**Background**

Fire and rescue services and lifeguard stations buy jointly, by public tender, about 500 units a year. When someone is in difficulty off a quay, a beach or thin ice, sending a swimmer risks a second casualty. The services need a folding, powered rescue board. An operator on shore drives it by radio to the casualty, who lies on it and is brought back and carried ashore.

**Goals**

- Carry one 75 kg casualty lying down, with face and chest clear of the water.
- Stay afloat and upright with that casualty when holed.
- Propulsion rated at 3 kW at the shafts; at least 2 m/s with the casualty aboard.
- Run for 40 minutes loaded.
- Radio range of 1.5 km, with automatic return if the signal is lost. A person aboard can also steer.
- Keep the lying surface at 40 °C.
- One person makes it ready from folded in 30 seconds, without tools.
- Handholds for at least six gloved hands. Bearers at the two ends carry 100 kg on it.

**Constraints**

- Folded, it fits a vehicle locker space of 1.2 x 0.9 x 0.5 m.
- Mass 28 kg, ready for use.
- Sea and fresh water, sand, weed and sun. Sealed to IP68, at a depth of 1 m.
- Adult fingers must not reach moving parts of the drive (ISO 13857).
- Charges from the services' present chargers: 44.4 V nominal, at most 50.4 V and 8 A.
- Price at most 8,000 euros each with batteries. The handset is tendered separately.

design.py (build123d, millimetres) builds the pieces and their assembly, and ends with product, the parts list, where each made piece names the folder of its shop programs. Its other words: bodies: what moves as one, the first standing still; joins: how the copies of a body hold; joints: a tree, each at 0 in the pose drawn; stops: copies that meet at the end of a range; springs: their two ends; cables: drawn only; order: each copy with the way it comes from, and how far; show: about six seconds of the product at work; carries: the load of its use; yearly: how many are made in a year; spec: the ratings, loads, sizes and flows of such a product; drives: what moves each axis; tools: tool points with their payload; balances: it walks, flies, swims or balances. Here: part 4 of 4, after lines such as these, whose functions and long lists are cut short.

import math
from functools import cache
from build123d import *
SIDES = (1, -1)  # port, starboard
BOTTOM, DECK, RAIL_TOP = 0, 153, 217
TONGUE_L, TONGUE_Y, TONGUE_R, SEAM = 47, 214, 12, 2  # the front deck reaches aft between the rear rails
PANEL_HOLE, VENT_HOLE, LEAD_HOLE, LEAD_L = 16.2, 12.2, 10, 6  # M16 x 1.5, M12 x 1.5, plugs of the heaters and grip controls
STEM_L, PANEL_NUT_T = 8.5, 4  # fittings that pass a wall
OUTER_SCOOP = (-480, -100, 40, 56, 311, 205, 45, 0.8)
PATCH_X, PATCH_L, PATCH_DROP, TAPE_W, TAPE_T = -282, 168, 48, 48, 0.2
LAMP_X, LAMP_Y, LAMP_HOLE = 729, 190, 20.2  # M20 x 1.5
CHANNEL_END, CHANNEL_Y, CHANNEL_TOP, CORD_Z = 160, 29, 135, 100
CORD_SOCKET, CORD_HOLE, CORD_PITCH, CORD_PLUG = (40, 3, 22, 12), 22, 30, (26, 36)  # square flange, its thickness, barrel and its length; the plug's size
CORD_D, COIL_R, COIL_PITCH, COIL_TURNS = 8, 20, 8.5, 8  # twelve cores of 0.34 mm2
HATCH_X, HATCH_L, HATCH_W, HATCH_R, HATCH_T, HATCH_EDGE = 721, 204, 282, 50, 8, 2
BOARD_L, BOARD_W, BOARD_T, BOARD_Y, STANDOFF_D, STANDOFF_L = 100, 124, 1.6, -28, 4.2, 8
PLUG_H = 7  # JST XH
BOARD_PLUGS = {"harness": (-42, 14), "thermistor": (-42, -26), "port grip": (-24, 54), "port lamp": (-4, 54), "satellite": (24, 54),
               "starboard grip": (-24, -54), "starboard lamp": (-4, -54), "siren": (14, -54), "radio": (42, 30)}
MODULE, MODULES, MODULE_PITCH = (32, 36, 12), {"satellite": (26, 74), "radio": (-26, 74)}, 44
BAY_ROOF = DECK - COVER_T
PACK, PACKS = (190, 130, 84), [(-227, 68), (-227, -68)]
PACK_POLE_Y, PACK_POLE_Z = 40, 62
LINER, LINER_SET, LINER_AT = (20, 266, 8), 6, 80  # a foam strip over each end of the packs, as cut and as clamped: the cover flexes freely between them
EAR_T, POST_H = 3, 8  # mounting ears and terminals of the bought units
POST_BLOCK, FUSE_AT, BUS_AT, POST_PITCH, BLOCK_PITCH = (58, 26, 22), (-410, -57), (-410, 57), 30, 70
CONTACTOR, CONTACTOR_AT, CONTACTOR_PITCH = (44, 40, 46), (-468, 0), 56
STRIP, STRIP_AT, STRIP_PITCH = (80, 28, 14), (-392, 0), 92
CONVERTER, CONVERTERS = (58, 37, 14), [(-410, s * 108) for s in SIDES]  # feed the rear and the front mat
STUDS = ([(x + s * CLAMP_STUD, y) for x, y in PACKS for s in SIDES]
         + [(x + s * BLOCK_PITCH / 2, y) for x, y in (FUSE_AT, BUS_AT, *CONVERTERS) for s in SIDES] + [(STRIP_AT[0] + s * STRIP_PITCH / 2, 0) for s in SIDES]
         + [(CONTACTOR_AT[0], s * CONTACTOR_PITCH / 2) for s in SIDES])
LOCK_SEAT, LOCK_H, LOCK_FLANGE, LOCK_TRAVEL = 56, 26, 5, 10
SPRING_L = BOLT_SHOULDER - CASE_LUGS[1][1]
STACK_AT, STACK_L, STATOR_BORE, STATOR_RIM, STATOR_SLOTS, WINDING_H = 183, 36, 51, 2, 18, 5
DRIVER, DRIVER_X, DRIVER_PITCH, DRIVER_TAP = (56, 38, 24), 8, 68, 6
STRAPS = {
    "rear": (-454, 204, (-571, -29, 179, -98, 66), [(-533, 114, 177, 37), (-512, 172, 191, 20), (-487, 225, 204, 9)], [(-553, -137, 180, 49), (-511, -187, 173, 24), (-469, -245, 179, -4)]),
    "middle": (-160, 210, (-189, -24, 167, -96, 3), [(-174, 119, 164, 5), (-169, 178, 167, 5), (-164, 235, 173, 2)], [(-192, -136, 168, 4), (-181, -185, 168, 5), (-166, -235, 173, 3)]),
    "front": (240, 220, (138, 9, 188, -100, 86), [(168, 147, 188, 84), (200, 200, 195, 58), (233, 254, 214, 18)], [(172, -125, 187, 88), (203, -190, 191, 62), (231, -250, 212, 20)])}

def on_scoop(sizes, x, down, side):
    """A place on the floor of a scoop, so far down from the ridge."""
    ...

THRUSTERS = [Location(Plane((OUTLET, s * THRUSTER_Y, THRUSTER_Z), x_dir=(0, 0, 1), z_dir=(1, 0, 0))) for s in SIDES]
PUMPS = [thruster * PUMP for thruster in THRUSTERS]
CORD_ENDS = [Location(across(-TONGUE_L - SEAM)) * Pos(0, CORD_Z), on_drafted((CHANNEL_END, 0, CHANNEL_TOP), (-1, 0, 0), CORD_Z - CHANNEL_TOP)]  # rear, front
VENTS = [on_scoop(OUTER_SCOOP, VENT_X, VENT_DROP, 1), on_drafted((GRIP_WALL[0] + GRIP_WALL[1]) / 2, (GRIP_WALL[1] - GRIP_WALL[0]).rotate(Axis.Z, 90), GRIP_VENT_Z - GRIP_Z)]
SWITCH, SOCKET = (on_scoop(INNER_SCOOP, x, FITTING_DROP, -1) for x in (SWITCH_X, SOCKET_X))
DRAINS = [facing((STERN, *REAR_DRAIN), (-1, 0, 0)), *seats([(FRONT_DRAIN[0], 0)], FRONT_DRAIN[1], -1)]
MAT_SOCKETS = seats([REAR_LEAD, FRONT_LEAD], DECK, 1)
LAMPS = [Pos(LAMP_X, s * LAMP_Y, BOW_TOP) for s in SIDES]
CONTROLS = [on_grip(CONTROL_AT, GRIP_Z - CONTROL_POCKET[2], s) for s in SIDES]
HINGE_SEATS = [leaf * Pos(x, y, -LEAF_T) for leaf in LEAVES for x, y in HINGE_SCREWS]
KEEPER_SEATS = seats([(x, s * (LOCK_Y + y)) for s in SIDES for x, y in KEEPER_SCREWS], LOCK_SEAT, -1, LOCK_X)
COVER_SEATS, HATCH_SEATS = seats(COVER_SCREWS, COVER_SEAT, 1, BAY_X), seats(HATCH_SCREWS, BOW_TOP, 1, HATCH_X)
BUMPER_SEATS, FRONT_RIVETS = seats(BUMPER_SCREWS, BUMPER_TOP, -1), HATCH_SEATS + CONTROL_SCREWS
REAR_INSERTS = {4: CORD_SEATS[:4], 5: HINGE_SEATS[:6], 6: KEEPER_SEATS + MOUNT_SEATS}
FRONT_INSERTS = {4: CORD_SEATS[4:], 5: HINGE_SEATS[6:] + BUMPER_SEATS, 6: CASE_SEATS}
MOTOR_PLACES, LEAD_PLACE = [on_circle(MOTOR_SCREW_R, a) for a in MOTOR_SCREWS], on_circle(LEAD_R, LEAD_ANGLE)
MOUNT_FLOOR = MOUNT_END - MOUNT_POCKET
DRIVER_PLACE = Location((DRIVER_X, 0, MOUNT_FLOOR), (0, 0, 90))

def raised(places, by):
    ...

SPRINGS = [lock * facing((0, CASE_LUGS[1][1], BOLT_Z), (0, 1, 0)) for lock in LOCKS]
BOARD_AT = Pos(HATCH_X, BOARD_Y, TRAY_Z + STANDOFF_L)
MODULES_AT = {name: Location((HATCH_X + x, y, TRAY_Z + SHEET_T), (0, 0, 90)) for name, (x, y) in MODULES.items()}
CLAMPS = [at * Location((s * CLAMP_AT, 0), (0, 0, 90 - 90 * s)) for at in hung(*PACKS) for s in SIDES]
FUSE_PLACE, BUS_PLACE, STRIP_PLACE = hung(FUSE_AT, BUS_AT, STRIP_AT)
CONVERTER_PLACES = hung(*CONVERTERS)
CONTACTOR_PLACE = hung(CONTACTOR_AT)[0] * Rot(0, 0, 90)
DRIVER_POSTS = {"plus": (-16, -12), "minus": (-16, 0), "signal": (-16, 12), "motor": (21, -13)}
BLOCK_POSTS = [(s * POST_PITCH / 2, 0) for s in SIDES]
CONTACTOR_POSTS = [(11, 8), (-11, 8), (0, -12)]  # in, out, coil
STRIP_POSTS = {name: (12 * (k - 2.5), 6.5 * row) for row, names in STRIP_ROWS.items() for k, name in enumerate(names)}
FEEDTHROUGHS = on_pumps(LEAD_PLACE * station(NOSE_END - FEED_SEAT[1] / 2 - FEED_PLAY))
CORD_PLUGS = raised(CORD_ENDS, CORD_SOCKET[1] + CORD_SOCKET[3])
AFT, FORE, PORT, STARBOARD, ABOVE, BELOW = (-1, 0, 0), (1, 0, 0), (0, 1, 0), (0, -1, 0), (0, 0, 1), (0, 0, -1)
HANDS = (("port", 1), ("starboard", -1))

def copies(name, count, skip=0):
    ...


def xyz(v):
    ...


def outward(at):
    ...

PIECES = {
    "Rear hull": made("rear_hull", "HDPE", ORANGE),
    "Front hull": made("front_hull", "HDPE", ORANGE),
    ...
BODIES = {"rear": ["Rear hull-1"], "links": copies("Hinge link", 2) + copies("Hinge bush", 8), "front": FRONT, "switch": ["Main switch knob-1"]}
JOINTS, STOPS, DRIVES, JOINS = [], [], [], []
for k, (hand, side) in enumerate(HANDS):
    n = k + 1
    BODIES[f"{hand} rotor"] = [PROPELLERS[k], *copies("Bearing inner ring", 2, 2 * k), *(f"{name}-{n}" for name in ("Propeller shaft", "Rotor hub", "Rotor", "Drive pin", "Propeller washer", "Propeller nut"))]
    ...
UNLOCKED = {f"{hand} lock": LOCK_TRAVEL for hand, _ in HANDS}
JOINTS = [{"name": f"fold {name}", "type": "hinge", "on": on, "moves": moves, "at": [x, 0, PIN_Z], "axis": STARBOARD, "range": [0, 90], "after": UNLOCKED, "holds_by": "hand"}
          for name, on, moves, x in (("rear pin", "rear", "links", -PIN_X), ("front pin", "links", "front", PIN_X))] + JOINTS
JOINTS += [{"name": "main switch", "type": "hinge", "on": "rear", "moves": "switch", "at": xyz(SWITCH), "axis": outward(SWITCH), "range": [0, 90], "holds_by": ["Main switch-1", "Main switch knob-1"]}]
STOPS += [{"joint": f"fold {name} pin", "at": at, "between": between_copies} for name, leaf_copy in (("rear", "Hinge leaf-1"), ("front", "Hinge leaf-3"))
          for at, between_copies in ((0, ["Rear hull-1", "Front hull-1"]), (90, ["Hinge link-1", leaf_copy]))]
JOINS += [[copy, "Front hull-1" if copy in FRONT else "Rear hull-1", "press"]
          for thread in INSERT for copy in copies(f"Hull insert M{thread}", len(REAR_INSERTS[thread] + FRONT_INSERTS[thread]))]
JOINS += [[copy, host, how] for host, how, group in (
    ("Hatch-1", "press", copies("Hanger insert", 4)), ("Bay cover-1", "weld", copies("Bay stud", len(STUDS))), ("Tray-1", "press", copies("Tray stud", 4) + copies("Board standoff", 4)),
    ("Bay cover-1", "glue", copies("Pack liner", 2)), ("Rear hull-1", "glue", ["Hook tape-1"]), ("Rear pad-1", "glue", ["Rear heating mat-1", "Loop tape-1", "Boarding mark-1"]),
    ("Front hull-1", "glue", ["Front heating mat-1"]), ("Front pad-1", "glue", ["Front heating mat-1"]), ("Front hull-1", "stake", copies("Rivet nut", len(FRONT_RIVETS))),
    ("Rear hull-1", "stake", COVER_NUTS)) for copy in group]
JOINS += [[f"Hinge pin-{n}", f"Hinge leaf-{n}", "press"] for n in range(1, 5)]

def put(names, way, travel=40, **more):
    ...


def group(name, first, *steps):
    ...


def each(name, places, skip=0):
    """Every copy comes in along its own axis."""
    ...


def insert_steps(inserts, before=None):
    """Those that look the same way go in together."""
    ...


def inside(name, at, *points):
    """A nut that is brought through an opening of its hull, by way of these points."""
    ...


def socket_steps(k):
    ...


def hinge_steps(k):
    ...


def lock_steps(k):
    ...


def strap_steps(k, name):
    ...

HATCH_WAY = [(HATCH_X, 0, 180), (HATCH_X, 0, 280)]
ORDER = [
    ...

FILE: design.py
    group("front", "Front hull-1", *insert_steps(FRONT_INSERTS, REAR_INSERTS), put(copies("Rivet nut", len(FRONT_RIVETS)), ABOVE, 70),
          {"put": ["Front buoyancy foam-1"], "in_place": "poured"}, *socket_steps(1),
          put("Drain-2", BELOW), inside("Panel nut M16-6", DRAINS[1], *HATCH_WAY), put("Vent-2", outward(VENTS[1]), 15), inside("Panel nut M12-2", VENTS[1], *HATCH_WAY),
          put("Mat socket-2", ABOVE), inside("Panel nut M16-4", MAT_SOCKETS[1], (HATCH_X, 0, 120), *HATCH_WAY),
          put(["Lamp-1", "Red lens-1"], ABOVE), put(["Lamp-2", "Amber lens-1"], ABOVE),
          *(inside(f"Panel nut M20-{k + 1}", at, *HATCH_WAY) for k, at in enumerate(LAMPS)),
          *(put(f"@grip {n}", ABOVE, 70) for n in (1, 2)), put(copies("Grip screw", 4), ABOVE, 70),
          put("Bumper-1", BELOW, 80), *(put(copies(f"Bumper {name}", 3), BELOW, 80) for name in ("sleeve", "washer", "screw")), *lock_steps(0), *lock_steps(1)),
    put("@front", FORE, 120), *hinge_steps(0), *hinge_steps(1), put(copies("Hinge screw", len(HINGE_SEATS)), ABOVE),
    *(put(f"{hand.title()} keeper-1", BELOW, aside={copy: [0, -side * LOCK_TRAVEL, 0] for copy in BODIES[f"{hand} bolt"]}) for hand, side in HANDS),
    put(copies("Keeper screw", len(KEEPER_SEATS)), BELOW),
    *({"put": [f"Harness plug-{k + 1}"], "path": [xyz(Plane(at).z_dir * 15), [0, 0, -CHANNEL_TOP]]} for k, at in enumerate(CORD_PLUGS)),
    group("tray", "Tray-1", put(copies("Board standoff", 4) + copies("Tray stud", 4), BELOW), put("Control board-1", ABOVE), put(copies("Board screw", 4), ABOVE),
          put(["Satellite receiver-1", "Radio receiver-1"], ABOVE), put(copies("Tray nut", 4), ABOVE)),
    group("hatch", "Hatch-1", put(copies("Hanger insert", 4), BELOW), put(copies("Tray hanger", 4), BELOW), put("@tray", BELOW, 60), put(copies("Tray screw", 4), BELOW)),
    put("Hatch gasket-1", ABOVE), put("@hatch", ABOVE, 80), put(copies("Hatch screw", len(HATCH_SEATS)), ABOVE),
    group("bay", "Bay cover-1", put(copies("Bay stud", len(STUDS)), BELOW), put(copies("Pack liner", 2), BELOW), put("Mat socket-1", ABOVE), put("Panel nut M16-3", BELOW),
          put(["Main fuse-1", "Negative bus-1", "Contactor-1", "Terminal strip-1", *copies("Mat converter", 2), *copies("Battery pack", 2)], BELOW, 100),
          put(copies("Pack clamp", len(CLAMPS)), BELOW, 100), *(put(copies(name, len(STUDS)), BELOW, 100) for name in ("Bay spacer", "Bay nut"))),
    put("Bay gasket-1", ABOVE, 90), put(copies("Cover spacer", len(COVER_SEATS)), ABOVE), put("@bay", ABOVE, 170), put(copies("Cover screw", len(COVER_SEATS)), ABOVE),
    put(["Hook tape-1", "Loop tape-1"], ABOVE, 90),
    *(step for n, half in ((1, "Rear"), (2, "Front"))  # the mats plug in from outside
      for step in (group(f"pad {n}", f"{half} heating mat-1", put(f"Mat seal-{n}", BELOW), put(f"{half} pad-1", ABOVE)), put(f"@pad {n}", ABOVE, 90))),
    put("Boarding mark-1", ABOVE), *each("Reflective patch", [on_scoop(OUTER_SCOOP, PATCH_X, PATCH_DROP, s) for s in SIDES]),
    *(step for k, name in enumerate(STRAPS) for step in strap_steps(k, name))]


def terminal(at, size, place):
    """The top of a terminal on a bought unit."""
    return (at * Pos(*place, size[2] + POST_H)).position


def cable(d, colour, body, *ways):
    """Ways are (point, direction), on that body unless they name another first."""
    return {"d": d, "finish": f"{colour} rubber", "through": [[way[0] if len(way) == 3 else body, xyz(way[-2]), xyz(Vector(way[-1]).normalized())] for way in ways]}


def jumper(d, colour, body, start, end, way=-1):
    """A lead that hangs from one terminal to another, or with way 1 arches over them."""
    span = end - start
    turn = Vector(*xyz((start + end) / 2)[:2], way * (max(way * start.Z, way * end.Z) + min(span.length / 2, 5 * d)))
    return cable(d, colour, body, (start, (0, 0, way)), (turn, (span.X, span.Y, 0)), (end, (0, 0, -way)))


def from_wall(at, length):
    """Where a lead leaves a fitting inside the hull."""
    return at * Pos(0, 0, -length), -Plane(at).z_dir


def side_loop(plug, side):
    """A lead hangs in a loop beside the tray, so that the hatch lifts out with its plugs in."""
    inward = (0, -side, 0)
    return [((plug.X, side * 160, 105), inward), ((plug.X, side * 130, 140), ABOVE), ((plug.X, side * 130, 200), ABOVE), ((plug.X, side * 112, 219), inward),
            (plug + Vector(0, side * 12, 14), inward), (plug, BELOW)]


def under_loop(plug):
    """The same for a lead that comes from aft: its loop lies under the tray."""
    return [((x, plug.Y, z), way) for x, z, way in ((700, 98, FORE), (732, 130, ABOVE), (700, 162, AFT), (650, 162, AFT), (622, 190, ABOVE), (650, 218, FORE))]


def coil():
    """The retractile cord's turns hang in the channel, under the line of its plugs."""
    start, steps = (CHANNEL_END - TONGUE_L - COIL_TURNS * COIL_PITCH) / 2, 4 * COIL_TURNS
    return [("rear" if k == 1 else "front", Vector(start + k * COIL_PITCH / 4, 0, CORD_Z - COIL_R) + Vector(0, 0, COIL_R).rotate(Axis.X, 90 * k),
             Vector(COIL_PITCH, -2 * math.pi * COIL_R).rotate(Axis.X, 90 * k)) for k in range(1, steps)]


FUSE, BUS = ([terminal(at, POST_BLOCK, place) for place in BLOCK_POSTS] for at in (FUSE_PLACE, BUS_PLACE))  # forward post, aft post
RELAY_IN, RELAY_OUT, COIL = (terminal(CONTACTOR_PLACE, CONTACTOR, place) for place in CONTACTOR_POSTS)
WAYS = {name: terminal(STRIP_PLACE, STRIP, place) for name, place in STRIP_POSTS.items()}  # each is a keyed plug of several poles, drawn as one post
(REAR_IN, REAR_OUT), (FRONT_IN, FRONT_OUT) = ([terminal(at, CONVERTER, place) for place in BLOCK_POSTS] for at in CONVERTER_PLACES)
PLUGS = {name: (BOARD_AT * Pos(*at, BOARD_T + PLUG_H)).position for name, at in BOARD_PLUGS.items()}
POLE_X, POLE_Z = PACKS[0][0] - PACK[0] / 2 - POST_H, BAY_ROOF - LINER_SET - PACK_POLE_Z
BOOTS = raised(CORD_PLUGS, CORD_PLUG[1] - CORD_SOCKET[3])

# Rails:   44.4 V, 77 A at full power, 54 A mean   both packs in parallel > 125 A fuse > contactor > both speed controllers; return by the negative bus
#          44.4 V, 0.4 A                           125 A fuse > 5 A fuse of the terminal strip > main switch > harness > 2 A fuse of the control board
#          44.4 V, 1 A for 0.1 s                   main switch > diode and precharge resistor of the terminal strip > the contactor's output; the board closes it 1 s later
#          44.4 V, 2 x 1.3 A                       contactor > a 3 A fuse of the terminal strip for each > both mat converters
#          24 V, 2 x 2.1 A, isolated               one converter > rear mat; the other > harness > front mat; a shorted mat stops only its own converter
#          50.4 V, 8 A                             charging socket > diode and 10 A fuse of the terminal strip > 125 A fuse > packs
#          12 V, 1 A and 5 V, 0.4 A                converters on the control board
# Motors:  each speed controller > 3 x 4 mm2 ETFE and thermistor pair > feedthrough in the nose cap > stator, 35 A rated and 70 A peak; sensorless, no brake
# Inputs:  radio and satellite receivers, both thumb rockers, and the mats' thermistors > plugs of the control board
# Outputs: control board > both lamps and their sirens (12 V); by the harness > both throttles, the contactor coil, and the on-off input of each mat converter
# Stop:    the main switch takes the supply from the board, the contactor's coil and the precharge resistor, which cuts both drives and both mats
# Slack:   every lead from the hull to the bay cover lets that rise by 160; at the fold a retractile cord, 1000 long in its coil, stretches from 130 to 390
#          when folded, and draws itself back into its channel ahead of the closing seam
CABLES = [
    *(cable(6, colour, "rear", ((POLE_X, y + s * PACK_POLE_Y, POLE_Z), AFT), (((POLE_X + to.X) / 2, (y + s * PACK_POLE_Y + to.Y) / 2, POLE_Z - 2 - 4 * s), (-60, to.Y - y - s * PACK_POLE_Y, 0)), (to, ABOVE))
      for _, y in PACKS for s, colour, to in ((-1, "red", FUSE[0]), (1, "black", BUS[0]))),
    jumper(7, "red", "rear", FUSE[1], RELAY_IN),
    jumper(3, "red", "rear", FUSE[1], WAYS["plus"]), jumper(3, "black", "rear", BUS[1], WAYS["minus"]), jumper(3, "grey", "rear", COIL, WAYS["coil"]),
    *(cable(4, "black", "rear", from_wall(at, STEM_L), ((at.position.X, -280, 140), (0, 1, -3)), ((at.position.X - 5, -225, z), PORT), ((-316, -146, z), (-1, 1, 0)),
            ((-345, -115, z), PORT), (to + Vector(0, -35, -30), PORT), (to, ABOVE)) for at, z, to in ((SWITCH, 100, WAYS["main switch"]), (SOCKET, 108, WAYS["charging"]))),
    jumper(3, "red", "rear", RELAY_OUT, WAYS["switched plus"]), jumper(4, "black", "rear", WAYS["rear heater"], REAR_IN), jumper(4, "black", "rear", WAYS["front heater"], FRONT_IN),
    *(jumper(3, colour, "rear", from_wall(MAT_SOCKETS[0], STEM_L)[0].position, to) for colour, to in (("black", REAR_OUT), ("grey", WAYS["rear thermistor"]))),
    *(cable(d, "black", "rear", (start, BELOW), *first, ((-325, s * 142, z), FORE), ((-140, s * 142, z), FORE), ((-102, s * 105, z), (0, -s, 0)),
            ((-102, s * 40, z), (0, -s, 0)), (from_wall(CORD_ENDS[0], STEM_L)[0], FORE))
      for d, s, z, start, first in ((8, 1, CORD_Z, WAYS["harness"], [((-358, 40, 98), PORT), ((-355, 112, 98), PORT)]), (4, -1, 118, FRONT_OUT, [((-400, -130, 110), FORE)]))),
    cable(CORD_D, "black", "rear", (BOOTS[0], FORE), *coil(), ("front", BOOTS[1], FORE)),
    cable(8, "black", "front", from_wall(CORD_ENDS[1], STEM_L), ((300, -10, CORD_Z), FORE), *under_loop(PLUGS["harness"]), (PLUGS["harness"], (1, 0, -1))),
    cable(4, "black", "front", from_wall(CORD_ENDS[1], STEM_L), ((300, 8, CORD_Z), FORE), ((460, 4, 110), FORE), (from_wall(MAT_SOCKETS[1], STEM_L)[0], ABOVE)),
    cable(3, "grey", "front", from_wall(MAT_SOCKETS[1], STEM_L), ((525, -20, 115), (2, -1, -1)), *under_loop(PLUGS["thermistor"]), (PLUGS["thermistor"], (1, 0, -2))),
    *(jumper(3, "grey", "front", terminal(at, MODULE, (-MODULE[0] / 4, 0)), PLUGS[name], 1) for name, at in MODULES_AT.items())]
for k, (hand, side) in enumerate(HANDS):
    ends = {name: terminal(THRUSTERS[k] * DRIVER_PLACE, DRIVER, place) for name, place in DRIVER_POSTS.items()}
    inboard, lead = (0, -side, 0), PUMPS[k] * LEAD_PLACE
    bend = (lead * Pos(0, 0, MOUNT_FLOOR + DRIVER[2] + POST_H)).position
    CABLES += [
        *(cable(d, colour, "rear", (ends[name], FORE), ((-502, ends[name].Y - side * 25, ends[name].Z), inboard), ((-504, side * 165, z + 15), (0, -2 * side, -1)), ((-470, side * 132, z), FORE),
                (to + Vector(0, side * 45, z - to.Z), inboard), (to, ABOVE))
          for d, colour, name, z, to in ((6, "red", "plus", 70, RELAY_OUT), (6, "black", "minus", 80, BUS[1]), (3, "grey", "signal", 90, WAYS["throttles"]))),
        cable(7, "black", "rear", (ends["motor"], FORE), ((bend + ends["motor"]) / 2 + Vector(21, 0), BELOW), (bend, AFT), (FEEDTHROUGHS[k], AFT)),
        cable(7, "black", "rear", (FEEDTHROUGHS[k], AFT), (lead * Pos(0, 0, STACK_AT + STACK_L + WINDING_H), AFT)),
        cable(3, "black", "front", from_wall(CONTROLS[k], LEAD_L), (CONTROLS[k] * Pos(30, 0, -22), Plane(CONTROLS[k]).x_dir), ((715, side * 255, 168), (0, -side, -0.5)),
              *side_loop(PLUGS[f"{hand} grip"], side)),
        *(cable(3, "black", "front", from_wall(LAMPS[k], STEM_L), ((plug.X, side * LAMP_Y, 140), BELOW), *side_loop(plug, side)) for plug in (PLUGS[f"{hand} lamp"], PLUGS["siren"]))]

TURNS = {"port propeller": -1, "starboard propeller": 1}  # ahead

product = {
    "name": "Folding remote-controlled water rescue stretcher",
    "yearly": 500,
    "pieces": PIECES, "bodies": BODIES, "joins": JOINS, "joints": JOINTS, "stops": STOPS, "drives": DRIVES, "order": ORDER, "cables": CABLES,
    "springs": [{"copy": f"Lock spring-{k + 1}", "from": ["front", xyz(at)], "to": [f"{hand} bolt", xyz(at * Pos(0, 0, SPRING_L))]} for k, (at, (hand, _)) in enumerate(zip(SPRINGS, HANDS))],
    # Afloat it weighs 32.5 kg with its cables, at x = -144, and displaces up to 152 l, 127 l of that under the deck. Empty it trims 4 degrees by the stern:
    # the water stands 15 over the shafts, so the pumps prime, and their sealed hoods then draw only from below. A casualty of 75 kg who lies with the head
    # in the hollow trims it 9 degrees: the water bears 18 kg of legs and hips, chest and head are dry, and it rights itself with up to 40 N m.
    # With both hulls flooded it still displaces 69 l, and floats level and upright with that casualty, whose face stays clear.
    "tools": [{"on": "Rear hull-1", "at": [-TONGUE_L - 50, 0, DECK], "payload_kg": 75}],
    "balances": True,  # it swims; ashore it stands on both bottoms and the rear runners
    "carries": [{"on": ["Rear pad-1", "Front pad-1"], "newtons": 750}],
    "show": [{"light": True, "move": {name: 720 * way for name, way in TURNS.items()}, "seconds": 1.5, "steady": True},
             {"move": {"port propeller": -1440, "starboard propeller": 0}, "seconds": 1, "steady": True},
             {"light": False, "move": UNLOCKED, "seconds": 0.4},
             {"move": {"fold rear pin": 90}, "seconds": 0.9}, {"move": {"fold front pin": 90}, "seconds": 0.9},
             {"move": {"fold rear pin": 0, "fold front pin": 0}, "seconds": 1.4}, {"move": dict.fromkeys(UNLOCKED, 0), "seconds": 0.3}],
    # The hulls are 740 wide, and the front strap's tails hang beyond that; the mats are held at body heat
    "spec": {"size": [1810, None, 240], "grams": 28000, "volts": 44.4, "watts": 3000, "ip": 68, "run_hours": 0.67, "hot": {"Rear heating mat-1": 40, "Front heating mat-1": 40}},
}
